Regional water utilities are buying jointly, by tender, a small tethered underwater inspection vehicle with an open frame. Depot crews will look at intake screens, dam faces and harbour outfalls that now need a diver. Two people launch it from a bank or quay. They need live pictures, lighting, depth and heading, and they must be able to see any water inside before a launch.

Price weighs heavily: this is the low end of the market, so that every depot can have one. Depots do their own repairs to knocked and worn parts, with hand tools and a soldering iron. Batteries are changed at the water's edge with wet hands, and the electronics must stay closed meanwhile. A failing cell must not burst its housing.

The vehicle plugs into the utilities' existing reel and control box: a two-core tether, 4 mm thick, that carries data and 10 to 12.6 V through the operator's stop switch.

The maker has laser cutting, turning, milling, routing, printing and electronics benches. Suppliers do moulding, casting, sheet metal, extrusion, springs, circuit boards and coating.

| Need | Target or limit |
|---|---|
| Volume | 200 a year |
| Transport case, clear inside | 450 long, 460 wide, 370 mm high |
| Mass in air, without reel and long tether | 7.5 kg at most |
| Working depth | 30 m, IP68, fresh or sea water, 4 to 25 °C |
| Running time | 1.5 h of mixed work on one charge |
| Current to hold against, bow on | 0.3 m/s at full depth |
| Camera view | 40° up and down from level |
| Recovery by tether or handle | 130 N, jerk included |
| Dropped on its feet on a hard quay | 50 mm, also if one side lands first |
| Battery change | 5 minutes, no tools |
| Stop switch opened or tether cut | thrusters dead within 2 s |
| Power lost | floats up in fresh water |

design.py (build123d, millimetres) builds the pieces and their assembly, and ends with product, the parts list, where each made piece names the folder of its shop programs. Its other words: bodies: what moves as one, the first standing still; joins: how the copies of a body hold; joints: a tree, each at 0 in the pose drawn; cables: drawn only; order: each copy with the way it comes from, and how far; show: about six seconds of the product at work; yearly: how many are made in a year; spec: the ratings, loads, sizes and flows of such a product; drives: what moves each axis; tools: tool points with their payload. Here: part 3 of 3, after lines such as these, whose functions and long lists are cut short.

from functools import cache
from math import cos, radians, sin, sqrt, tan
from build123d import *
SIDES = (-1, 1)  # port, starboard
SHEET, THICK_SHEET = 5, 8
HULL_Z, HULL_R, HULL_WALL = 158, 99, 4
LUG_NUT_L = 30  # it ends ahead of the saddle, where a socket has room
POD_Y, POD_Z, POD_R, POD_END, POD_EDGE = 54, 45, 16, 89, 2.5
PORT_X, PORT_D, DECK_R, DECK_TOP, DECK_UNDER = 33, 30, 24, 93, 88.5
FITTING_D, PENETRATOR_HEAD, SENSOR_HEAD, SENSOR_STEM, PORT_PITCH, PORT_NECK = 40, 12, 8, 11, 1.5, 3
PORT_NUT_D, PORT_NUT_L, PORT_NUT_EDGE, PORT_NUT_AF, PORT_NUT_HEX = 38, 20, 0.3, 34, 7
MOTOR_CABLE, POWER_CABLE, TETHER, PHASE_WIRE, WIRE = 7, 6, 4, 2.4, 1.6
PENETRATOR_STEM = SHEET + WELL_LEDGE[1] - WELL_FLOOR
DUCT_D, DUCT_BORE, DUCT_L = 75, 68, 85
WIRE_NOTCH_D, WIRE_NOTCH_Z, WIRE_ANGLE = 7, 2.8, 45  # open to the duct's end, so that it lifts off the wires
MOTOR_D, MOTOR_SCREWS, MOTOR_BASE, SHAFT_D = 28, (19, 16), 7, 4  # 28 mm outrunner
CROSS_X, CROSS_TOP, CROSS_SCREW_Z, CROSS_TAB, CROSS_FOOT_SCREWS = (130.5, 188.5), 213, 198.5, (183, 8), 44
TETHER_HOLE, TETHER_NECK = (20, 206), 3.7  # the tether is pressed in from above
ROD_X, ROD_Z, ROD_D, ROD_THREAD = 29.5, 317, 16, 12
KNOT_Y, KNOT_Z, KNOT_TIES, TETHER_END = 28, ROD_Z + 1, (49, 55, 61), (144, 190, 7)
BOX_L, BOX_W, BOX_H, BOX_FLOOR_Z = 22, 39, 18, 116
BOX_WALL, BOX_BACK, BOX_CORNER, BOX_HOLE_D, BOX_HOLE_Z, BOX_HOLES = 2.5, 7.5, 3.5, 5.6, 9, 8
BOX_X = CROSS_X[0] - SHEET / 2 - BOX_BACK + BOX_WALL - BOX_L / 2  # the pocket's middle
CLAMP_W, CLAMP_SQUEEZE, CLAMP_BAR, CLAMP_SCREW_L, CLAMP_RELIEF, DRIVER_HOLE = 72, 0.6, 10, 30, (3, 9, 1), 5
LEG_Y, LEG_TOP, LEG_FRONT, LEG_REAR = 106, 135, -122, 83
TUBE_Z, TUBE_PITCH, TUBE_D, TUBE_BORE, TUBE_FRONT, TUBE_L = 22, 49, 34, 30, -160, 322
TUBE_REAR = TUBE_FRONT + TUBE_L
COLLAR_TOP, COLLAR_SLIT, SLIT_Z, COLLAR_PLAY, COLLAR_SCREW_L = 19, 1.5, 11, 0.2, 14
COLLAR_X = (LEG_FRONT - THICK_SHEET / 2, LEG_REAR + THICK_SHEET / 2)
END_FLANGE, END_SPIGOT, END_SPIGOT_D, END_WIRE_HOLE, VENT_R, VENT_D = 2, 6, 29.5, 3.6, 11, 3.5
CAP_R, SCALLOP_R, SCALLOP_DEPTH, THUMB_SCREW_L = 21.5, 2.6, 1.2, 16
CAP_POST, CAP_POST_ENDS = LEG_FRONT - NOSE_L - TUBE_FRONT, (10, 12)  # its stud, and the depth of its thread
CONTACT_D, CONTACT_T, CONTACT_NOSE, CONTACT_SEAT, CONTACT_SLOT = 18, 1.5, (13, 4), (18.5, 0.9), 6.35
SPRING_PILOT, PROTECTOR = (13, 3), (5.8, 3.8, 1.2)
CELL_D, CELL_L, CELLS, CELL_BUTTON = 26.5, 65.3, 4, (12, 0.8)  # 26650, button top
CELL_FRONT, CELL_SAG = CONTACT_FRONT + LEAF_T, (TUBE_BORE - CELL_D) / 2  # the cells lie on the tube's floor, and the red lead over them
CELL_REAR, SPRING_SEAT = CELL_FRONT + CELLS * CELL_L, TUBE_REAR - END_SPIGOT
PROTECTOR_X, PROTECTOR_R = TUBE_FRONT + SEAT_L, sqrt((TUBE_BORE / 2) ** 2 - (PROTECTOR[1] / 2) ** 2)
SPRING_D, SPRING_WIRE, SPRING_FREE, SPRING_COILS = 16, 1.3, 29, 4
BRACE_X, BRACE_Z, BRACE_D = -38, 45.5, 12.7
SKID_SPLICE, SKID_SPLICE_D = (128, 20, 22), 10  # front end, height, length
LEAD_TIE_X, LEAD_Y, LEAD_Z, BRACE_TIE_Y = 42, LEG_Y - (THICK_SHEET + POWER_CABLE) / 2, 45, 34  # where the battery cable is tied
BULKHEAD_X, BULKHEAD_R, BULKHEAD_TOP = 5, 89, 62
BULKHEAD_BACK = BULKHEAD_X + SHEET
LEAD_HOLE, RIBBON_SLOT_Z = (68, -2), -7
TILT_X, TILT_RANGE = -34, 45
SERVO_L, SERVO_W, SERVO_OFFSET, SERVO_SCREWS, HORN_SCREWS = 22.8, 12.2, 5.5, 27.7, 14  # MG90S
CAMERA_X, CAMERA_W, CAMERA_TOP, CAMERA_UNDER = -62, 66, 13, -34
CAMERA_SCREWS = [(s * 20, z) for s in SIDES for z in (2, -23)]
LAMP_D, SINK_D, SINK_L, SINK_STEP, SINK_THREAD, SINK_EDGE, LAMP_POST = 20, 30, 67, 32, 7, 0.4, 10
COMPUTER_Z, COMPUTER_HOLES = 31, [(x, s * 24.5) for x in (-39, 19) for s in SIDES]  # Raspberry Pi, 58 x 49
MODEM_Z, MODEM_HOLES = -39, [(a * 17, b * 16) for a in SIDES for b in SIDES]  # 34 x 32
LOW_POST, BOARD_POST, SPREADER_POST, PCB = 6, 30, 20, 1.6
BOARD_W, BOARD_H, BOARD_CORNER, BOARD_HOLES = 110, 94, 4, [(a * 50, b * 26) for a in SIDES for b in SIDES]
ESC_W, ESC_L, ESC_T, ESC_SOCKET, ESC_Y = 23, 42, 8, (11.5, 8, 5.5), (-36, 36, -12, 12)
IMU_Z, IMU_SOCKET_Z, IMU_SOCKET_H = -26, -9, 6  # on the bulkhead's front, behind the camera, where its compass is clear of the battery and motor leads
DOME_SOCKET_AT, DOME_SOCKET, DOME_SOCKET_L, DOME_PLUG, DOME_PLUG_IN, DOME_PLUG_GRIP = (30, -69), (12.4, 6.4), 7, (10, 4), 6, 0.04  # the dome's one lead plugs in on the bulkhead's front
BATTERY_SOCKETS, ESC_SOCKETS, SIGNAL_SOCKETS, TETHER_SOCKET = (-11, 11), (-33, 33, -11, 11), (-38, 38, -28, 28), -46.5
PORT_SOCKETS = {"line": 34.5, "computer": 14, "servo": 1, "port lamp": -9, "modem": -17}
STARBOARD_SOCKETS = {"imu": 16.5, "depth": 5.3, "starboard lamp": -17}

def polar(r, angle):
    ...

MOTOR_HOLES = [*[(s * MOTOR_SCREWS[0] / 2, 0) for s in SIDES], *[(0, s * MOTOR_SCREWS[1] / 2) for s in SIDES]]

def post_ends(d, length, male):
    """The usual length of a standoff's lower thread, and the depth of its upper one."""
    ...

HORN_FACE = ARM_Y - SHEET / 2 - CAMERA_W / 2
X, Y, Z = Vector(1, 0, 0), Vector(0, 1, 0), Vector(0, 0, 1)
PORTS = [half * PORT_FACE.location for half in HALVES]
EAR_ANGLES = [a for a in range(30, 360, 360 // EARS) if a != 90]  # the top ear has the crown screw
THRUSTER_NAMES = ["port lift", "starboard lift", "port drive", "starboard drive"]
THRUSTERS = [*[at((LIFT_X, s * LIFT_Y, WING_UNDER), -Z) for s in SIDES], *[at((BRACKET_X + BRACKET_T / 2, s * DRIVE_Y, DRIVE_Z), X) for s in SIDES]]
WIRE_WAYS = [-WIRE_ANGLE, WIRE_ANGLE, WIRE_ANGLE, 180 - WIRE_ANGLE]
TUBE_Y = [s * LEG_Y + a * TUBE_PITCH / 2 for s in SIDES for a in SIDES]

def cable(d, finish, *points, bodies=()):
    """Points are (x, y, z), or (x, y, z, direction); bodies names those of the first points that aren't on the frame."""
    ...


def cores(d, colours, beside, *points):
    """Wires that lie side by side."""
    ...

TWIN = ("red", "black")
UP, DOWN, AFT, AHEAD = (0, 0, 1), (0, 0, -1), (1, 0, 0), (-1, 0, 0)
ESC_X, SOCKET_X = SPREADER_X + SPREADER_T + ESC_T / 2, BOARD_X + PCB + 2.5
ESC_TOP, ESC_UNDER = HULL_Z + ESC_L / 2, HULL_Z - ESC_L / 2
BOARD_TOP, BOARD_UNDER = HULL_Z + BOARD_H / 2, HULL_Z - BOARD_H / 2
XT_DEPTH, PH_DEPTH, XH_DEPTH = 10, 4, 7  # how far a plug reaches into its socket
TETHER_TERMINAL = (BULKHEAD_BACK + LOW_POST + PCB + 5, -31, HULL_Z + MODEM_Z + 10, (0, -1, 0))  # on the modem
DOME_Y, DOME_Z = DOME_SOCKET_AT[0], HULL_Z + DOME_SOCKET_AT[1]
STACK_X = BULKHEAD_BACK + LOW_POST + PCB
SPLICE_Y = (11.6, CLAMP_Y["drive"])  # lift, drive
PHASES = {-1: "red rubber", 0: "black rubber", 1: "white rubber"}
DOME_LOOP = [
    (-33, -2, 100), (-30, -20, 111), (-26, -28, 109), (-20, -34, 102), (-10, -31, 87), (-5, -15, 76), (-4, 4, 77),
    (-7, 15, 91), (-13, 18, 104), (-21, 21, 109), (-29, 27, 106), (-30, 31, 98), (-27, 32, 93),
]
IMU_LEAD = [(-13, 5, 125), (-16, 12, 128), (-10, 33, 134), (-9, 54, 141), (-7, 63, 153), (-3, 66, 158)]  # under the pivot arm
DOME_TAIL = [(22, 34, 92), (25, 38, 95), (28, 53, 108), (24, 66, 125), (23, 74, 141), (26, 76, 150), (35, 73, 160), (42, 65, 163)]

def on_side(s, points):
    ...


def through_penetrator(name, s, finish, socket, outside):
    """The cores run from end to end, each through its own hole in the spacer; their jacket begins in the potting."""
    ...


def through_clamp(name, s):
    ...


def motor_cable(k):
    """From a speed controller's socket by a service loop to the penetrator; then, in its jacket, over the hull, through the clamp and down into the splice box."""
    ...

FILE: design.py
def phase_wire(k, phase):
    """From a motor's base through its duct to the splice box; the three wires lie in a triangle."""
    s, shaft = SIDES[k % 2], Plane(THRUSTERS[k]).z_dir
    start, wall = ((THRUSTERS[k] * Pos(*polar(r, WIRE_WAYS[k]), WIRE_NOTCH_Z)).position for r in (MOTOR_D / 2, DUCT_D / 2 + 1))
    way, inboard = tuple(round(v, 2) for v in wall - start), (0, -s, 0)
    x, z = BOX_X + (BOX_HOLES if k < 2 else -BOX_HOLES) / 2, BOX_FLOOR_Z + BOX_HOLE_Z
    if k < 2:
        run = [(22, s * 117, 165), (55, s * 97, 164), (77, s * 72, 163), (90, s * 51, 162), (104, s * 41, 160), (x, s * 36, 143)]
    else:
        run = [(x - 4, s * 43, 147), (x - 1, s * 33, 133)]
    middle = [(*start, way), (*wall, way), *run, *[(x, s * y, z, inboard) for y in (BOX_W / 2 + 2, BOX_W / 2 - BOX_WALL)], (BOX_X, s * SPLICE_Y[k // 2], z)]
    a, b = polar(0.6 * PHASE_WIRE, 120 * phase)
    points = []
    for before, p, after in zip(middle[:1] + middle, middle, middle[1:] + middle[-1:]):
        heading = Vector(p[3]) if p[3:] else Vector(after[:3]) - Vector(before[:3])
        aside = heading.cross(shaft).normalized()
        points.append((*(Vector(p[:3]) + aside.cross(heading).normalized() * a + aside * b), *p[3:]))
    return cable(PHASE_WIRE, PHASES[phase], *points)


def battery_cable(s):
    """A plus core for each tube and a common minus: by a service loop to the penetrator, through the clamp, round the hull, under the cross rod, and aft along the leg's inboard face."""
    run = [
        (106, 25, 145), (97, 25, 120), (72, 20, 76), (30, 14, 50), (-12, 17, 38),
        (BRACE_X, BRACE_TIE_Y, BRACE_Z - (BRACE_D + POWER_CABLE) / 2, (-2, 3 * s, 0)), (-66, 52, 22), (-98, 56, 24), (-113, 70, 39), (-108, 90, 42), (-86, LEAD_Y, 33, AFT),
        (0, LEAD_Y, 33, AFT), (LEAD_TIE_X, LEAD_Y, LEAD_Z, AFT), (COLLAR_X[1] + THICK_SHEET / 2, LEAD_Y, LEAD_Z, AFT), (109.5, LEG_Y - 3.5, 32.5, (4, 3 * s, -10)),
        *[(SKID_SPLICE[0] + x, LEG_Y, SKID_SPLICE[1], AFT) for x in (0, SKID_SPLICE[2] / 2)],
    ]
    socket = [(SOCKET_X, BATTERY_SOCKETS[s > 0], BOARD_TOP - z, UP) for z in (XT_DEPTH, 0)]
    return through_penetrator("battery", s, "black rubber", socket, [*through_clamp("battery", s), *on_side(s, run)])


def tube_wires(y):
    """Red from the protector along the cells, white from the rear contact; each is fast at both ends, and ends in the skid's splice.

    The white one follows the spring, which carries no current.
    """
    middle = LEG_Y if y > 0 else -LEG_Y
    out, face, wall = (1 if y > middle else -1), TUBE_REAR + END_FLANGE, (CELL_D + TUBE_BORE) / 4
    front, rear, splice = PROTECTOR_X + PROTECTOR[0], CELL_REAR + CONTACT_T + CONTACT_NOSE[1], SKID_SPLICE[0] + SKID_SPLICE[2] / 2
    turn = lambda x, lead, r, angles: [(x + lead * k / (len(angles) - 1), y + polar(r, a)[0], TUBE_Z + polar(r, a)[1]) for k, a in enumerate(angles)]
    home = lambda a: [(face, y + a, TUBE_Z, AFT), (face + 10 + a * out, (y + middle) / 2, TUBE_Z - 5 + a), (face, middle + 2 * out, TUBE_Z - 9 + a, AHEAD), (splice, middle + 2 * out, SKID_SPLICE[1] + a, AHEAD)]
    return [
        cable(WIRE, "red rubber", *turn(front, CELL_REAR - front, wall, range(90, 29, -5)), (SPRING_SEAT - 4, y + wall - 1, TUBE_Z, AFT), (SPRING_SEAT + 1.5, y + SPRING_D / 2, TUBE_Z, (0.2, -1, 0)),
              (TUBE_REAR - 3.4, y + 2.2, TUBE_Z), (TUBE_REAR, y + WIRE / 2 + 0.1, TUBE_Z, AFT), *home(WIRE / 2 + 0.1)),
        cable(WIRE, "white rubber", *turn(rear, 6, 4.8, range(0, 241, 60)), (SPRING_SEAT - SPRING_PILOT[1], y - WIRE / 2, TUBE_Z, AFT), *home(-WIRE / 2 - 0.1)),
    ]


def esc_leads(k):
    """Plus and minus round to the board's lower edge, the signal pair to its upper edge."""
    y, socket = ESC_Y[k], ESC_SOCKETS[k]
    power = [cable(2.2, finish, (ESC_X, y + a, ESC_UNDER, DOWN), (ESC_X, y + a, BOARD_UNDER, DOWN), ((ESC_X + SOCKET_X) / 2, (y + socket) / 2 + a, BOARD_UNDER - 12, AHEAD), *[(SOCKET_X, socket + a, BOARD_UNDER + z, UP) for z in (0, XT_DEPTH)])
             for a, finish in ((-2.5, "red rubber"), (2.5, "black rubber"))]
    lead, socket = y + (8 if y > 0 else -8), SIGNAL_SOCKETS[k]
    return [*power, *cores(1, ("white", "black"), Y, (ESC_X, lead, ESC_TOP, UP), (ESC_X - 2, lead, BOARD_TOP - 10), ((ESC_X + SOCKET_X) / 2 - 2, (lead + socket) / 2, BOARD_TOP + 5, AHEAD), (SOCKET_X, socket, BOARD_TOP - PH_DEPTH, DOWN))]


def to_socket(s, name, depth=PH_DEPTH):
    """The last two points of a lead that plugs into a side of the control board."""
    z = HULL_Z + (PORT_SOCKETS if s < 0 else STARBOARD_SOCKETS)[name]
    return [(SOCKET_X - 10, s * (BOARD_W / 2 + 11), z, AFT), (SOCKET_X, s * (BOARD_W / 2 - depth), z, (0, -s, 0))]


def through_bulkhead(s, z):
    return (BULKHEAD_X + SHEET / 2, s * LEAD_HOLE[0], HULL_Z + z, AFT)


def lamp_lead(s, name):
    x, z = BULKHEAD_X - LAMP_POST - SINK_L - PCB / 2, HULL_Z - POD_Z
    inward = lambda r, at_x, *way: (at_x, s * (POD_Y - r * 0.77), z + r * 0.64, *way)
    return cores(1.2, TWIN, Z, inward(LAMP_D / 2, x, (0, -s * 0.77, 0.64)), inward(LAMP_D / 2 + 5, x + 6, AFT), (-36, s * 50, HULL_Z - 25), through_bulkhead(s, -10), *to_socket(s, name))


def tether():
    """From its plug on the control board by a service loop to the penetrator; then slack to the rod, tied round it, and away to the topside plug."""
    turn = (ROD_D + TETHER) / 2 + 0.4
    socket = [(SOCKET_X, TETHER_SOCKET, BOARD_TOP - z, UP) for z in (PH_DEPTH, 0)]
    run = [
        (CROSS_X[0], *TETHER_HOLE, (1, 0, 0.15)),
        (150, 19, 226), (159, 19, 260), (150, 21, 289), (115, KNOT_Y - 2, 304), (KNOT_TIES[-1] + 3, KNOT_Y, KNOT_Z - 2, AHEAD), (KNOT_TIES[0] - 2, KNOT_Y, KNOT_Z - 2, AHEAD),
        (ROD_X, KNOT_Y, ROD_Z - turn, AHEAD), (ROD_X - turn, KNOT_Y, ROD_Z, UP), (ROD_X, KNOT_Y, ROD_Z + turn, AFT),
        (KNOT_TIES[0] - 2, KNOT_Y, KNOT_Z + 2, AFT), (KNOT_TIES[-1] + 3, KNOT_Y, KNOT_Z + 2, AFT), (116, 14, 299), (166, 12, 250), (206, 12, 203), (232, 12, 178),
        (270, 42, 112), (304, 43, 47), (306, 18, 11), (284, -8, 2.2, (-2, -1, 0)), (230, -15, 2.2), (179, 18, 2.2), (150, 80, 2.2), (TETHER_END[0], 150, 2.2), (*TETHER_END, (0, 1, 0)),
    ]
    return through_penetrator("tether", 1, "#e3dc3c rubber", socket, run)


# Supply rails
#   four strings of four cells, 14.8 V (12.8 to 16.8), one to a tube: each has an 8 A protector at its plus end, a plus core of its own and a 60 V ideal diode on the
#   control board, so that no string feeds another, whatever its charge and whichever way round its cells lie; the cells are charged outside
#   10 to 12.6 V, 9 mA, from the topside box through its switch and the tether's pair: the relay's input, and nothing else
#   5 V, 3 A, from the control board: computer and servo; 10.4 V, 0.3 A: modem and controller; their converters have fuses of 2 and 1 A
#   3.3 V, 10 mA, from the controller: both sensors, and the level shifters of I2C and the serial line
# Loads and inputs
#   four thrusters, 4.6 A at full throttle (3,400 rpm, 0.14 N m, about 13 N): a 7 A fuse and a 20 A speed controller each, on an XT30 socket and a signal pair
#   motor and battery cables end in keyed MR30 plugs, the tether in a three-pole PH plug; their loops, 240 long or more, let the tray come 160 out and stand on the bench while they are plugged
#   tether: from its socket on the control board to the relay, and by a twin lead to the modem's terminal
#   modem, 0.2 A: a twin lead with a JST XH plug; the other small plugs are JST PH, so no lamp or signal lead changes places with it
#   a motor is changed by splicing its three wires outside the box
#   tilt servo, 0.7 A: pulse from the controller, three-core lead
#   two lamps, 0.2 A each: a 1 A fuse and a MOSFET on the control board, twin leads; the controller dims them when the inertial unit reads over 50 C
#   depth sensor (by the dome's plug) and inertial unit: I2C, four-core leads; camera: ribbon to the computer; computer: 5 V and serial from the control board, Ethernet to the modem
#   stop: the topside switch, or a pulled, cut or shorted tether, leaves the relay without current and so opens the main switch, wet or dry; the controller starts disarmed,
#   disarms at 12.8 V, and stops all pulses within 1 s of losing the link
CABLES = [
    *tether(),
    *cores(1, ("yellow", "black"), X, TETHER_TERMINAL, (21, -43, HULL_Z - 20), (16, -56, HULL_Z + 14), (20, -67, HULL_Z + 33), *to_socket(-1, "line")),
    *[part for k in range(4) for part in motor_cable(k)],
    *[phase_wire(k, phase) for k in range(4) for phase in PHASES],
    *[part for s in SIDES for part in battery_cable(s)],
    *[wire for y in TUBE_Y for wire in tube_wires(y)],
    *[lead for k in range(4) for lead in esc_leads(k)],
    *lamp_lead(-1, "port lamp"),
    *lamp_lead(1, "starboard lamp"),
    *cores(1.2, ("orange", "brown", "red"), Z, (TILT_X + SERVO_OFFSET + SERVO_L / 2, -62, HULL_Z, AFT), through_bulkhead(-1, 1), *to_socket(-1, "servo")),
    # The depth sensor's lead stays with the dome, which lies 130 ahead while it is plugged in; the socket's lead stays with the tray
    cable(3, "black rubber", (-PORT_X, 0, HULL_Z - DECK_TOP + SENSOR_STEM, UP), (-PORT_X, 0, 90, UP), *DOME_LOOP, (BULKHEAD_X - DOME_SOCKET_L - DOME_PLUG_IN, DOME_Y, DOME_Z, AFT)),
    cable(3, "black rubber", (BULKHEAD_BACK, DOME_Y, DOME_Z, AFT), *DOME_TAIL, *[(SOCKET_X, BOARD_W / 2 - y, HULL_Z + STARBOARD_SOCKETS["depth"], (0, -1, 0)) for y in (0, PH_DEPTH)]),
    cable(3, "black rubber", (BULKHEAD_X - PCB - IMU_SOCKET_H, 0, HULL_Z + IMU_Z + IMU_SOCKET_Z, AHEAD), *IMU_LEAD, through_bulkhead(1, 4), *to_socket(1, "imu")),
    cable(3.5, "black rubber", (STACK_X + 8.5, -30, HULL_Z + COMPUTER_Z + 24.5, AFT), (34, -42, HULL_Z + 48), (28, -60, HULL_Z + 34), (25, -67, HULL_Z + 21), *to_socket(-1, "computer")),
    *cores(1.2, TWIN, X, (STACK_X + 5, -31, HULL_Z + MODEM_Z - 10, (0, -1, 0)), (21, -52, HULL_Z - 38), (23, -64, HULL_Z - 24), *to_socket(-1, "modem", XH_DEPTH)),
    cable(3.5, "blue rubber", (STACK_X + 7, 44, HULL_Z + COMPUTER_Z - 17.5, (0, 1, 0)), (23, 60, HULL_Z - 5, DOWN), (23, 57, HULL_Z - 30), (STACK_X + 6, 32, HULL_Z + MODEM_Z, (0, -1, 0))),
    cable(1, "white plastic", (CAMERA_X + SHEET + 9.1, 0, HULL_Z - 18, AFT), (-30, 0, HULL_Z + 2), (-14, 0, HULL_Z + 8), (BULKHEAD_X + SHEET / 2, 0, HULL_Z + RIBBON_SLOT_Z, AFT),
          (26, 1, HULL_Z - 3), (32, 2, HULL_Z + 8, UP), (STACK_X + 5.5, 2.5, HULL_Z + COMPUTER_Z - 16.5, AHEAD), bodies=["cradle"]),
]


# ---------------------------------------------------------------- product

def copies(name, *numbers):
    return [f"{name}-{n}" for n in numbers]


def put(names, way=None, travel=30, **more):
    step = {"put": [names] if isinstance(names, str) else names, **more}
    return step if way is None else {**step, "from": [round(v, 3) for v in way], "travel": travel}


def thread(male, d, start, end, pitch=None, at_xy=(0, 0)):
    return {"male": male, "d": d, "pitch": pitch or {2: 0.4, 2.5: 0.45, 3: 0.5, 4: 0.7}[d], "from": [*at_xy, start], "to": [*at_xy, end]}


def made(folder, material="acrylic", finish="clear", **more):
    return {"folder": folder, "material": material, "finish": finish, **more}


def bought(name, finish=None, material=None, grams=None, **more):
    return {key: value for key, value in {"bought": name, "finish": finish, "material": material, "grams": grams, **more}.items() if value is not None}


def steel(name):
    return bought(name, "stainless steel", "stainless steel 316")


def post(d, length, metal="brass", male=True, ends=None):
    lower, upper = ends or post_ends(d, length, male)
    threads = [thread(male, d, 0, -lower if male else lower), thread(False, d, length, length - upper)]
    grade = {"brass": "brass C360", "stainless steel": "stainless steel 316"}[metal]
    return bought(f"{metal} standoff M{d}x{length}, {'male' if male else 'female'}-female", metal, grade, threads=threads)


def seal(size):
    return bought(f"ORING {size}", "black rubber", "rubber NBR")


def propeller(k):
    return f"{'Right' if k % 2 else 'Left'} propeller-{k // 2 + 1}"


def motor_steps(k):
    n, axis, x, y = k + 1, Plane(THRUSTERS[k]).z_dir, Plane(THRUSTERS[k]).x_dir, Plane(THRUSTERS[k]).y_dir
    return {"group": f"motor {n}", "steps": [
        put(f"Motor base-{n}"),
        put(f"Motor stator-{n}", axis),
        put([f"Bearing outer ring-{2 * n}", f"Bearing inner ring-{2 * n}"], axis, 15),
        put(f"Motor rotor-{n}", axis, 40),  # a tube through the empty seat at the foot backs the inner ring
        put([f"Bearing outer ring-{2 * n - 1}", f"Bearing inner ring-{2 * n - 1}"], -axis, 15),  # pressed on both rings at once, with the base clamped and the shaft's tip backed
        put(f"Shaft shim-{n}", -axis, 10),
        put(f"Shaft clip-{n}", -(x + y).normalized(), 22),
        {"group": f"adapter {n}", "steps": [put(f"Propeller adapter-{n}"), put(f"Drive pin-{n}", y, 15)]},
        put(f"@adapter {n}", axis),
        put(f"Set screw-{n}", x, 10),
        put(propeller(k), axis),
        put(f"Propeller nut-{n}", axis, 15),
    ]}


def thruster_steps(k):
    n, axis = k + 1, Plane(THRUSTERS[k]).z_dir
    return [
        motor_steps(k),
        put(f"@motor {n}", axis),
        put(copies("Motor screw", 2 * n - 1, 2 * n), -axis, 15),
        put(f"Duct-{n}", axis, DUCT_L),
        put(copies("Duct screw", *range(4 * n - 3, 4 * n + 1)), -axis, 15),
        put(f"Duct grille-{n}", axis, 15),
        put(copies("Grille screw", *range(4 * n - 3, 4 * n + 1)), axis, 15),
    ]


def tube_steps(n):
    return [
        {"group": f"tube end {n}", "steps": [
            put(f"Tube end-{n}"), put(copies("Relief valve", 2 * n - 1, 2 * n), -X, 10), put(f"Cell spring-{n}", -X, 10), put(f"Rear contact-{n}", -X, 10),
        ]},
        {"group": f"ring {n}", "steps": [put(f"Contact ring-{n}"), put(f"Cell protector-{n}", X, 10)]},
        {"group": f"tube {n}", "steps": [put(f"Battery tube-{n}"), put(f"@ring {n}", -X, 35), put(f"Tube sleeve-{n}", X), put(f"@tube end {n}", X, 45)]},
        put(f"@tube {n}", X, TUBE_L),
        put(f"Stop ring-{n}", -X, 35),
        put(f"Stop clip-{n}", -X, 35),
    ]


def skid_steps(n):
    inboard = Y * -SIDES[n - 1]
    return {"group": f"skid {n}", "steps": [
        put(f"Leg-{n}"),
        put(f"Ballast shelf-{n}", inboard, 15),
        put(f"Tube collar-{2 * n - 1}", -X),
        put(f"Tube collar-{2 * n}", X),
        put(f"Cap post-{n}", -X, 15),
        *tube_steps(2 * n - 1),
        *tube_steps(2 * n),
        put(copies("Collar screw", 2 * n - 1, 2 * n), Z, 20),
        put(copies("Leg nut", 2 * n - 1, 2 * n), -inboard, 12),
        put(f"Saddle plate-{n + 2}", Z, 10),
        {"group": f"post {n}", "steps": [put(f"Saddle post-{n}"), put(f"Saddle web-{n}", inboard, 10), put(f"Lug washer-{n}", X, 10), put(f"Lug screw-{n}", X, 30)]},
        put(f"@post {n}", Z, 10),
        put(copies("Saddle nut", 2 * n - 1, 2 * n), -inboard, 12),
    ]}


def cap_steps(n):
    """The plugs are cemented to their plate while they stand in their tubes; the thumb screw draws the cap in against the springs, which push it out again."""
    tubes = (2 * n - 1, 2 * n)
    return [
        *[put([f"Cell-{(t - 1) * CELLS + k}" for t in tubes], path=[[0, 0, CELL_SAG], [round(TUBE_FRONT - CELL_FRONT - k * CELL_L - 5), 0, 0]]) for k in range(CELLS, 0, -1)],
        {"group": f"cap {n}", "steps": [
            put(f"Cap plate-{n}"),
            put(copies("Tube plug", *tubes), X, 10),
            put(copies("Plug seal", *range(4 * n - 3, 4 * n + 1)), X, 35),
            put(copies("Front contact", *tubes), X, 20),
        ]},
        put(f"@cap {n}", -X, 45),
        put(f"Thumb screw-{n}", -X, 20),
    ]


FOUR, EIGHT = range(1, 5), range(1, 9)
PORT_WAYS = [Plane(p).z_dir for p in PORTS]
WHITE, BLACK, RED = "#eef0f2 plastic", "black plastic", "#a81c24 anodised aluminium"
MOTOR = "brushless outrunner motor, 28 mm, 300 rpm/V, 14.8 V 70 W, epoxy-coated"
SERVO_UNIT = "metal-gear micro servo MG90S, 5 V 0.7 A, with its horn"

product = {
    "name": "Voyager observation ROV",
    "yearly": 200,
    "pieces": {
        "Hull half": made("hull_half", "PC"),
        "Penetrator": made("penetrator", "aluminium 6061-T6", RED, threads=[thread(True, PORT_D, -PENETRATOR_STEM, -PORT_NECK, PORT_PITCH)]),
        "Core spacer": made("core_spacer"),
        "Sensor plug": made("sensor_plug", "aluminium 6061-T6", RED, threads=[thread(True, PORT_D, -SENSOR_STEM, -PORT_NECK, PORT_PITCH)]),
        "Port nut": made("port_nut", "aluminium 6061-T6", RED, threads=[thread(False, PORT_D, 0, PORT_NUT_L, PORT_PITCH)]),
        "Wing": made("wing", finish=WHITE),
        "Dorsal plate": made("dorsal_plate", finish=WHITE),
        "Front cross plate": made("front_cross_plate"),
        "Rear cross plate": made("rear_cross_plate"),
        "Nose plate": made("nose_plate"),
        "Tether rod": made("tether_rod"),
        "Stern foot": made("stern_foot", "rubber EPDM", "black rubber"),
        "Splice box": made("splice_box"),
        "Clamp block": made("clamp_block"),
        "Clamp bar": made("clamp_bar"),
        "Thruster bracket": made("thruster_bracket"),
        "Bracket foot": made("bracket_foot"),
        "Duct": made("duct", "PVC", WHITE),
        "Duct grille": made("duct_grille"),
        "Propeller adapter": made("prop_adapter", "stainless steel 316", "stainless steel"),
        "Left propeller": made("left_propeller", "PA12", BLACK),
        "Right propeller": made("right_propeller", "PA12", BLACK),
        "Saddle plate": made("saddle_plate"),
        "Saddle post": made("saddle_post"),
        "Saddle web": made("saddle_web"),
        "Leg": made("leg"),
        "Cross rod": made("cross_rod", "aluminium 6061-T6", "black anodised aluminium"),
        "Ballast shelf": made("ballast_shelf"),
        "Ballast": made("ballast", "mild steel S235", "black paint"),
        "Tube collar": made("tube_collar"),
        "Battery tube": made("battery_tube"),
        "Stop ring": made("stop_ring"),
        "Tube sleeve": made("tube_sleeve", finish=WHITE),
        "Tube end": made("tube_end", "phenolic laminate", "#5c4e24 plastic"),
        "Tube plug": made("tube_plug"),
        "Cap plate": made("cap_plate"),
        "Front contact": made("front_contact", "phosphor bronze", "nickel", flexible=True),
        "Contact ring": made("contact_ring", "brass C360", "nickel"),
        "Rear contact": made("contact_stud", "brass C360", "nickel"),
        "Cell spring": made("cell_spring", "spring steel", "nickel"),
        "Bulkhead": made("bulkhead", finish=WHITE),
        "Servo arm": made("servo_arm"),
        "Pivot arm": made("pivot_arm"),
        "Camera cheek": made("camera_cheek"),
        "Camera plate": made("camera_plate", finish=WHITE),
        "Lamp sink": made("lamp_sink", "aluminium 6061-T6", "black anodised aluminium"),
        "Heat spreader": made("heat_spreader", "aluminium 5052-H32", "aluminium"),
        "Control board": made("control_board", "FR4", "green plastic"),

        "Motor base": bought(MOTOR, "black paint", "aluminium 6061-T6", 9, threads=[thread(False, 3, 0, MOTOR_BASE, at_xy=p) for p in MOTOR_HOLES]),
        "Motor stator": bought(MOTOR, "copper", "copper", 21),
        "Motor rotor": bought(MOTOR, "#3a3d42 paint", "stainless steel 420", 22),
        "Bearing outer ring": bought("BEARING 684", material="stainless steel 420"),
        "Bearing inner ring": bought("BEARING 684", material="stainless steel 420"),
        "Shaft shim": steel("shim ring 4 x 5.5 x 0.5"),
        "Shaft clip": steel("DIN6799 3.2"),
        "Set screw": steel("ISO4026 M3x4"),
        "Drive pin": steel("ISO2338 2x10"),
        "Propeller nut": steel("ISO7040 M5"),
        "Stop clip": bought("worm-drive hose clip, 25-40 mm, 9 mm band", "stainless steel", "stainless steel 316", 12),
        "Servo case": bought(SERVO_UNIT, BLACK, "ABS", 12),
        "Servo horn": bought(SERVO_UNIT, "aluminium", "aluminium 6061-T6", 2, threads=[thread(False, 2, HORN_FACE, HORN_FACE - 2.5, at_xy=(0, s * HORN_SCREWS / 2)) for s in SIDES]),
        "Pivot screw": steel("ISO4762 M3x30"),  # the cheek runs on its plain shank
        "Pivot jam nut": steel("ISO4032 M3"),
        "Camera": bought("board camera 1080p, M12 lens, 3.3 V 0.8 W, on four M2 posts", BLACK, "FR4", 16, threads=[thread(False, 2, 0, -4.5, at_xy=p) for p in CAMERA_SCREWS]),
        "Lamp": bought("white LED lamp 12-17 V 3 W, 20 mm star with driver and lens", "white plastic", "acrylic", 5),
        "Computer": bought("Raspberry Pi 3 B, 5 V 4 W", "#1f6b3a plastic", "FR4", 45),
        "Processor sink": bought("stick-on heat sink 14 x 14 x 7", "aluminium", "aluminium 6063-T6", 2),
        "Modem": bought("power-line tether modem, 10-13 V 2.2 W", "#1c2430 plastic", "FR4", 32),
        "Speed controller": bought("reversing brushless speed controller, 16.8 V 20 A, with MR30 motor socket", "#2c3f9a plastic", "FR4", 22),
        "Inertial unit": bought("nine-axis inertial module MPU-9250, 3.3 V 4 mA", "#2c3f9a plastic", "FR4", 3),
        "Depth sensor": bought("depth sensor module MS5837-30BA, 3.3 V 2 mA", "white plastic", "FR4", 1),
        "Desiccant": bought("silica gel in a paper sachet, 5 g", "white paint", "card", 5),
        "Cell": bought("lithium-ion cell 26650, button top, 3.7 V 4 Ah", "#3f8f3a plastic", "steel DC01", 90),
        "Cell protector": bought("battery protection breaker, 28 V, holds 8 A, thermal cut-out at 72 C", BLACK, "brass C260", 0.1),
        # The potting and the splices are made at assembly, from bought compound, solder and sleeving
        "Cable potting": bought("flexible marine potting compound", "black rubber", "rubber", 11),
        "Motor splices": bought("soldered splices in potting epoxy", "#4a4f55 plastic", "resin", 10),
        "Skid splice": bought("three soldered splices, cast in epoxy in a sleeve", BLACK, "resin", 3),
        "Tether plug": bought("two-pole sealed plug to the topside modem", BLACK, "PA6", 9),
        "Tether tie": bought("cable tie 3.6 x 100", "white plastic", "PA6", 0.4, flexible=True),
        "Ballast tie": bought("cable tie 3.6 x 200", BLACK, "PA6", 0.8, flexible=True),
        "Lead tie": bought("cable tie 3.6 x 100", BLACK, "PA6", 0.4, flexible=True),
        "Brace tie": bought("cable tie 3.6 x 100", "white plastic", "PA6", 0.4, flexible=True),
        # Two valves pass 1.3 litres a second at 1.5 bar, which is a third of what the cap plate bears
        "Relief valve": bought("cartridge relief valve 5.5 x 7.3, soft seat, opens at 0.7 bar, 40 l/min at 1.5 bar, tight to 10 bar in reverse", "#2a2c30 paint", "stainless steel 316", 0.8),
        "Dome socket": bought("keyed four-pole wire-to-wire socket, pitch 2, flanged, on a lead with a JST PH plug", "white plastic", "PA6", 1),
        "Dome plug": bought("keyed four-pole plug, pitch 2, friction lock", "white plastic", "PA6", 0.5),
        # All O-rings are fitted with silicone grease, which isn't drawn
        "Hull seal": seal("182x3"),  # drawn stretched 2% over the teeth
        "Port seal": seal("31x2"),
        "Plug seal": seal("27x2"),
        "Vent screw": bought("sealing screw M4x8 with captive O-ring", "stainless steel", "stainless steel 316", threads=[thread(True, 4, 0, -8)]),
        "Thumb screw": bought(f"knurled thumb screw M3x{THUMB_SCREW_L}", "#2a2c30 paint", "stainless steel 316", threads=[thread(True, 3, 0, -THUMB_SCREW_L)]),
        "Tray insert": bought("INSERT M3x6"),
        "Low post": post(2.5, LOW_POST),
        "Board post": post(3, BOARD_POST),
        "Spreader post": post(3, SPREADER_POST, male=False),
        "Lamp post": post(3, LAMP_POST, "stainless steel"),  # it keeps the lamp's heat from the acrylic
        "Cap post": post(3, CAP_POST, "stainless steel", ends=CAP_POST_ENDS),
        "Lug nut": post(3, LUG_NUT_L, "stainless steel", male=False),
        "Hull screw": steel("ISO4762 M3x16"),
        "Crown screw": steel("ISO4762 M3x25"),
        "Lug screw": steel("ISO4762 M3x20"),
        "Bracket screw": steel("ISO7045 M3x20"),
        "Crown washer": steel("wide washer 3.2 x 9 x 0.8, ISO 7093"),
        **{f"{name} washer": steel("ISO7089 M3") for name in ("Foot", "Lug")},
        "Saddle bolt": bought("socket cap screw M3x70, threaded to the head", "stainless steel", "stainless steel 316", threads=[thread(True, 3, 0, -70)]),
        "Saddle nut": steel("ISO4032 M3"),
        "Collar screw": steel(f"ISO7045 M3x{COLLAR_SCREW_L}"),
        "Clamp screw": steel(f"ISO4762 M3x{CLAMP_SCREW_L}"),
        **{f"{name} screw": steel("ISO7045 M2x10") for name in ("Duct", "Grille")},
        "Stack screw": steel("ISO7045 M2.5x6"),
        "Spreader screw": steel("ISO7045 M3x6"),
        **{f"{name} screw": steel("ISO7045 M2x8") for name in ("Servo", "Horn", "Camera")},
        # Motor screws and set screws are bought with a nylon locking patch
        **{f"{name} screw": steel("ISO7045 M3x10") for name in ("Tray", "Lamp", "Post", "Motor")},
        **{f"{name} screw": steel("ISO7045 M3x16") for name in ("Dorsal", "Cross", "Rod", "Nose", "Foot", "Brace")},
        **{f"{name} nut": steel("ISO10511 M3") for name in ("Hull", "Crown", "Pivot", "Bracket", "Dorsal", "Cross", "Nose", "Leg")},
    },
    "bodies": {
        "frame": ["Wing-1"],
        **{f"{name} rotor": [
            *[f"{piece}-{k + 1}" for piece in ("Motor rotor", "Shaft shim", "Shaft clip", "Propeller adapter", "Set screw", "Drive pin", "Propeller nut")],
            *copies("Bearing inner ring", 2 * k + 1, 2 * k + 2), propeller(k),
        ] for k, name in enumerate(THRUSTER_NAMES)},
        "cradle": ["Servo horn-1", "Camera plate-1", "Camera-1", *copies("Camera cheek", 1, 2), *copies("Horn screw", 1, 2), *copies("Camera screw", *FOUR)],
    },
    "joins": [
        *[[f"Motor stator-{n}", f"Motor base-{n}", "press"] for n in FOUR],
        *[[f"Bearing outer ring-{n}", f"Motor base-{(n + 1) // 2}", "press"] for n in EIGHT],
        *[[f"Bearing inner ring-{n}", f"Motor rotor-{(n + 1) // 2}", "press"] for n in EIGHT],
        *[[f"Shaft clip-{n}", f"Motor rotor-{n}", "snap"] for n in FOUR],
        *[[f"Drive pin-{n}", f"Propeller adapter-{n}", "press"] for n in FOUR],
        *[[f"Tray insert-{n}", "Hull half-1", "press"] for n in FOUR],  # melted in by their knurl, which isn't drawn
        *[[name, "Penetrator-1", "glue"] for name in ("Core spacer-1", "Cable potting-1")],
        ["Dome socket-1", "Bulkhead-1", "glue"],
        ["Dome plug-1", "Dome socket-1", "press"],
        ["Depth sensor-1", "Sensor plug-1", "glue"],
        *[[name, "Bulkhead-1", "glue"] for name in ("Servo arm-1", "Pivot arm-1")],
        *[[name, "Bulkhead-1", "glue"] for name in ("Inertial unit-1", "Desiccant-1")],  # foam tape, which peels off
        *[[f"Camera cheek-{n}", "Camera plate-1", "glue"] for n in (1, 2)],
        *[[f"Lamp-{n}", f"Lamp sink-{n}", "glue"] for n in (1, 2)],
        ["Processor sink-1", "Computer-1", "glue"],
        *[[f"Speed controller-{n}", "Heat spreader-1", "glue"] for n in FOUR],  # thermal tape, which peels off
        *[[f"Bracket foot-{n}", f"Thruster bracket-{n}", "glue"] for n in (1, 2)],
        *[[f"Saddle web-{n}", f"{name}-{n}", "glue"] for n in (1, 2) for name in ("Saddle post", "Lug washer")],
        *[[f"Lug screw-{n}", f"Lug washer-{n}", "glue"] for n in (1, 2)],
        *[[f"Lead tie-{n}", f"Leg-{n}", "tie"] for n in (1, 2)],
        *[[f"Brace tie-{n}", "Cross rod-1", "tie"] for n in (1, 2)],
        *[[f"Cap post-{n}", f"Leg-{n}", "glue"] for n in (1, 2)],  # screwed in with epoxy, so that the thumb screw can't turn it
        ["Motor splices-1", "Splice box-1", "glue"],
        *[[f"Ballast shelf-{n}", f"Leg-{n}", "glue"] for n in (1, 2)],
        *[[f"Ballast tie-{n}", f"{name}-{(n + 2) // 3}", "tie"] for n in range(1, 7) for name in ("Ballast", "Leg")],
        *[[f"Tube collar-{(n - 1) // 2 * 2 + end}", f"Battery tube-{n}", "clamp"] for n in FOUR for end in (1, 2)],
        *[[f"{name}-{n}", f"Battery tube-{n}", "glue"] for n in FOUR for name in ("Tube sleeve", "Tube end", "Contact ring")],
        *[[f"Stop ring-{n}", f"{name}-{n}", "clamp"] for n in FOUR for name in ("Battery tube", "Stop clip")],
        *[[f"Cell-{n}", f"Battery tube-{(n - 1) // CELLS + 1}", "rests"] for n in range(1, 4 * CELLS + 1)],
        *[[f"Relief valve-{n}", f"Tube end-{(n + 1) // 2}", "glue"] for n in EIGHT],
        *[[f"Tube collar-{n}", f"Leg-{(n + 1) // 2}", "glue"] for n in FOUR],
        *[[f"Cell spring-{n}", f"Tube end-{n}", "glue"] for n in FOUR],
        *[[f"Cell spring-{n}", f"Rear contact-{n}", "solder"] for n in FOUR],
        *[[f"Cell protector-{n}", f"Contact ring-{n}", "solder"] for n in FOUR],
        *[[f"Front contact-{n}", f"Tube plug-{n}", "glue"] for n in FOUR],
        *[[f"Tube plug-{n}", f"Cap plate-{(n + 1) // 2}", "glue"] for n in FOUR],
    ],

    "joints": [
        *[{"name": name, "type": "hinge", "on": "frame", "moves": f"{name} rotor", "at": list(p.position), "axis": list(Plane(p).z_dir)} for name, p in zip(THRUSTER_NAMES, THRUSTERS)],
        {"name": "camera tilt", "type": "hinge", "on": "frame", "moves": "cradle", "at": [TILT_X, 0, HULL_Z], "axis": [0, 1, 0], "range": [-TILT_RANGE, TILT_RANGE]},
    ],
    "drives": [
        *[{"joint": name, "by": [f"Motor stator-{k + 1}", f"Motor rotor-{k + 1}"], "rated": 0.12, "peak": 0.14, "speed": 20400} for k, name in enumerate(THRUSTER_NAMES)],
        {"joint": "camera tilt", "by": ["Servo case-1", "Servo horn-1"], "rated": 0.07, "peak": 0.2, "speed": 500},
    ],
    "tools": [{"on": "Camera-1", "at": [CAMERA_X - 14, 0, HULL_Z], "payload_kg": 0}],
    "cables": CABLES,
    # The tray and the dome go in last, and come out of the built frame the same way
    "order": [
        put("Wing-1"),
        *thruster_steps(0),
        *thruster_steps(1),
        *[{"group": f"bracket {n}", "steps": [put(f"Thruster bracket-{n}"), put(f"Bracket foot-{n}", Z, 10)]} for n in (1, 2)],
        *[put(f"@bracket {n}", -Z, 10) for n in (1, 2)],
        put(copies("Bracket nut", *FOUR), -X, 10),
        put(copies("Bracket screw", *FOUR), Z, 25),
        *thruster_steps(2),
        *thruster_steps(3),
        *[step for n in (1, 2) for step in (
            skid_steps(n), put(f"@skid {n}", -Z, 150), put(f"Saddle plate-{n}", Z, 8), put(copies("Saddle bolt", 2 * n - 1, 2 * n), Z, 75),
        )],
        put("Cross rod-1", path=[[-60, 0, 0], [0, 0, 10], [-90, 0, 0]]),
        put("Brace screw-1", -Y, 20),
        put("Brace screw-2", Y, 20),
        put(copies("Ballast", 1, 2), -X, 150),
        put(copies("Ballast tie", *range(1, 7)), in_place="tied"),
        {"group": "rear half", "steps": [
            put("Hull half-1"),
            put(copies("Tray insert", *FOUR), -X, 20),
            put("Port seal-1", PORT_WAYS[0], 10),
            put("Penetrator-1", PORT_WAYS[0]),
            put("Port nut-1", -PORT_WAYS[0], 25),
            put("Core spacer-1", PORT_WAYS[0], 40),  # it is threaded on the bared cores, and goes in with them once the nut is tight
            put("Cable potting-1", in_place="poured"),  # through the open middle of the ring of cables; then the cores get their plugs
        ]},
        put("@rear half", -X, 200),
        {"group": "dorsal frame", "steps": [
            put("Dorsal plate-1"),
            put(["Front cross plate-1", "Rear cross plate-1", "Tether rod-1"], Y, 15),
            put("Dorsal plate-2", Y, 15),
            put([*copies("Dorsal nut", *FOUR), *copies("Cross nut", *FOUR)], X, 10),
            put([*copies("Dorsal screw", 1, 2), "Rod screw-1"], -Y, 20),
            put([*copies("Dorsal screw", 3, 4), "Rod screw-2"], Y, 20),
        ]},
        put("@dorsal frame", Z, 130),
        put(copies("Cross screw", *FOUR), -Z, 20),
        put("Clamp block-1", path=[[-3, 0, 0], [0, 0, 45]]),
        put("Splice box-1", -Z, 140),
        put("Stern foot-1", X, 60),
        put(copies("Foot washer", 1, 2), X, 10),
        put(copies("Foot screw", 1, 2), X, 20),
        # The wires are drawn through the box's holes, soldered above the wing and drawn back; putty stops the holes for the pour
        put("Motor splices-1", in_place="poured"),
        put("Clamp bar-1", path=[[-4, 0, 0], [0, 0, 45]]),
        put(copies("Clamp screw", *FOUR), X, 35),
        put(copies("Skid splice", 1, 2), -Z, 25),
        put([*copies("Lead tie", 1, 2), *copies("Brace tie", 1, 2), *copies("Tether tie", 1, 2, 3)], in_place="tied"),
        put("Tether plug-1", Y, 20),
        {"group": "tray", "steps": [
            put("Bulkhead-1"),
            put("Dome socket-1", -X, 10),
            put(copies("Low post", *EIGHT), X, 10),
            put(["Computer-1", "Modem-1", "Desiccant-1"], X, 20),
            put(["Processor sink-1", *copies("Stack screw", *EIGHT)], X, 20),
            put(copies("Board post", *FOUR), X, 10),
            put(copies("Post screw", *FOUR), -X, 15),
            put("Inertial unit-1", -X, 20),
            put(copies("Lamp post", 1, 2), -X, 10),
            put(copies("Lamp screw", 1, 2), X, 15),
            put("Control board-1", X, 10),  # the modem's two leads are screwed into its terminals before this covers them
            put(copies("Spreader post", *FOUR), X, 10),
            put("Heat spreader-1", X, 10),
            put(copies("Spreader screw", *FOUR), X, 10),
            put(copies("Speed controller", *FOUR), X, 10),
            {"group": "tilt drive", "steps": [
                put("Servo arm-1"),
                {"group": "servo", "steps": [put(["Servo case-1", "Servo horn-1"])]},
                put("@servo", Y),
                put(copies("Servo screw", 1, 2), Y, 15),
                put("Camera cheek-1", Y, 10),
                put(copies("Horn screw", 1, 2), Y, 15),
            ]},
            put("@tilt drive", -X, 15),
            put("Pivot arm-1", -X, 15),
            {"group": "camera", "steps": [put("Camera plate-1"), put("Camera-1", X), put(copies("Camera screw", *FOUR), -X, 15), put("Camera cheek-2", X, 15)]},
            put("@camera", -X, 50),
            put("Pivot jam nut-1", Z, 20),
            put("Pivot screw-1", -Y, 32),
            put("Pivot nut-1", Y, 10),
            put(copies("Lamp sink", 1, 2), -X, 10),
            put(copies("Lamp", 1, 2), -X, 10),
        ]},
        put("@tray", -X, 160),  # the seven cables of the rear half are plugged in along its top while it is out
        put(copies("Tray screw", *FOUR), -X, 20),
        put("Hull seal-1", -X, 100),
        {"group": "dome", "steps": [
            put("Hull half-2"),
            put("Port seal-2", PORT_WAYS[1], 10),
            {"group": "sensor", "steps": [put("Sensor plug-1"), put("Depth sensor-1", -PORT_WAYS[1], 15), put("Vent screw-1", PORT_WAYS[1], 15)]},
            put("@sensor", PORT_WAYS[1]),
            put("Port nut-2", -PORT_WAYS[1], 10),
        ]},
        put("Dome plug-1", -X, 15),  # with the dome lying in front of the hull
        put("@dome", -X, 130),
        put(copies("Lug nut", 1, 2), -X, 25),
        *[put(f"Hull nut-{n}", (0, *polar(1, a)), 15) for n, a in enumerate(EAR_ANGLES, 1) if a not in (210, 330)],
        *[put(f"Hull nut-{n}", path=[[0, 13 * s, -7.5], [8, 0, 0], [0, 120 * s, 0]]) for n, s in ((3, -1), (5, 1))],  # through the leg's window, aft of the lift thruster's grille
        *[put(f"Hull screw-{n}", X if a == 270 else -X, 20) for n, a in enumerate(EAR_ANGLES, 1)],
        put("Nose plate-1", Z, 80),
        put("Crown nut-1", Z, 15),
        put("Crown washer-1", -X, 10),
        put("Crown screw-1", -X, 30),
        put(copies("Nose nut", 1, 2), -X, 10),
        put("Nose screw-1", -Y, 20),
        put("Nose screw-2", Y, 20),
        *cap_steps(1),
        *cap_steps(2),
    ],
    "show": [
        {"light": True, "seconds": 0.5},
        {"move": {"port lift": 1440, "starboard lift": -1440, "camera tilt": -TILT_RANGE}, "seconds": 1.5},
        {"move": {"port drive": 2160, "starboard drive": -2160, "camera tilt": 0}, "seconds": 1.5},
        {"move": {"port drive": 3240, "starboard drive": -1080, "camera tilt": TILT_RANGE}, "seconds": 1.2},
        {"move": {"port lift": 0, "starboard lift": 0, "camera tilt": 0}, "seconds": 1.3},
    ],
    "spec": {
        "grams": 6570,  # estimate, with cables: a little under the fresh water that it displaces
        "volts": 14.8,
        "watts": 100,  # mean in a dive; 290 at full throttle
        "ip": 68,
        "run_hours": 1.5,
        "loads": [{"on": "Tether rod-1", "newtons": 130, "way": [0, 0, 1], "at": [ROD_X, 0, ROD_Z]}],  # lifted out of the water with a jerk
    },
}
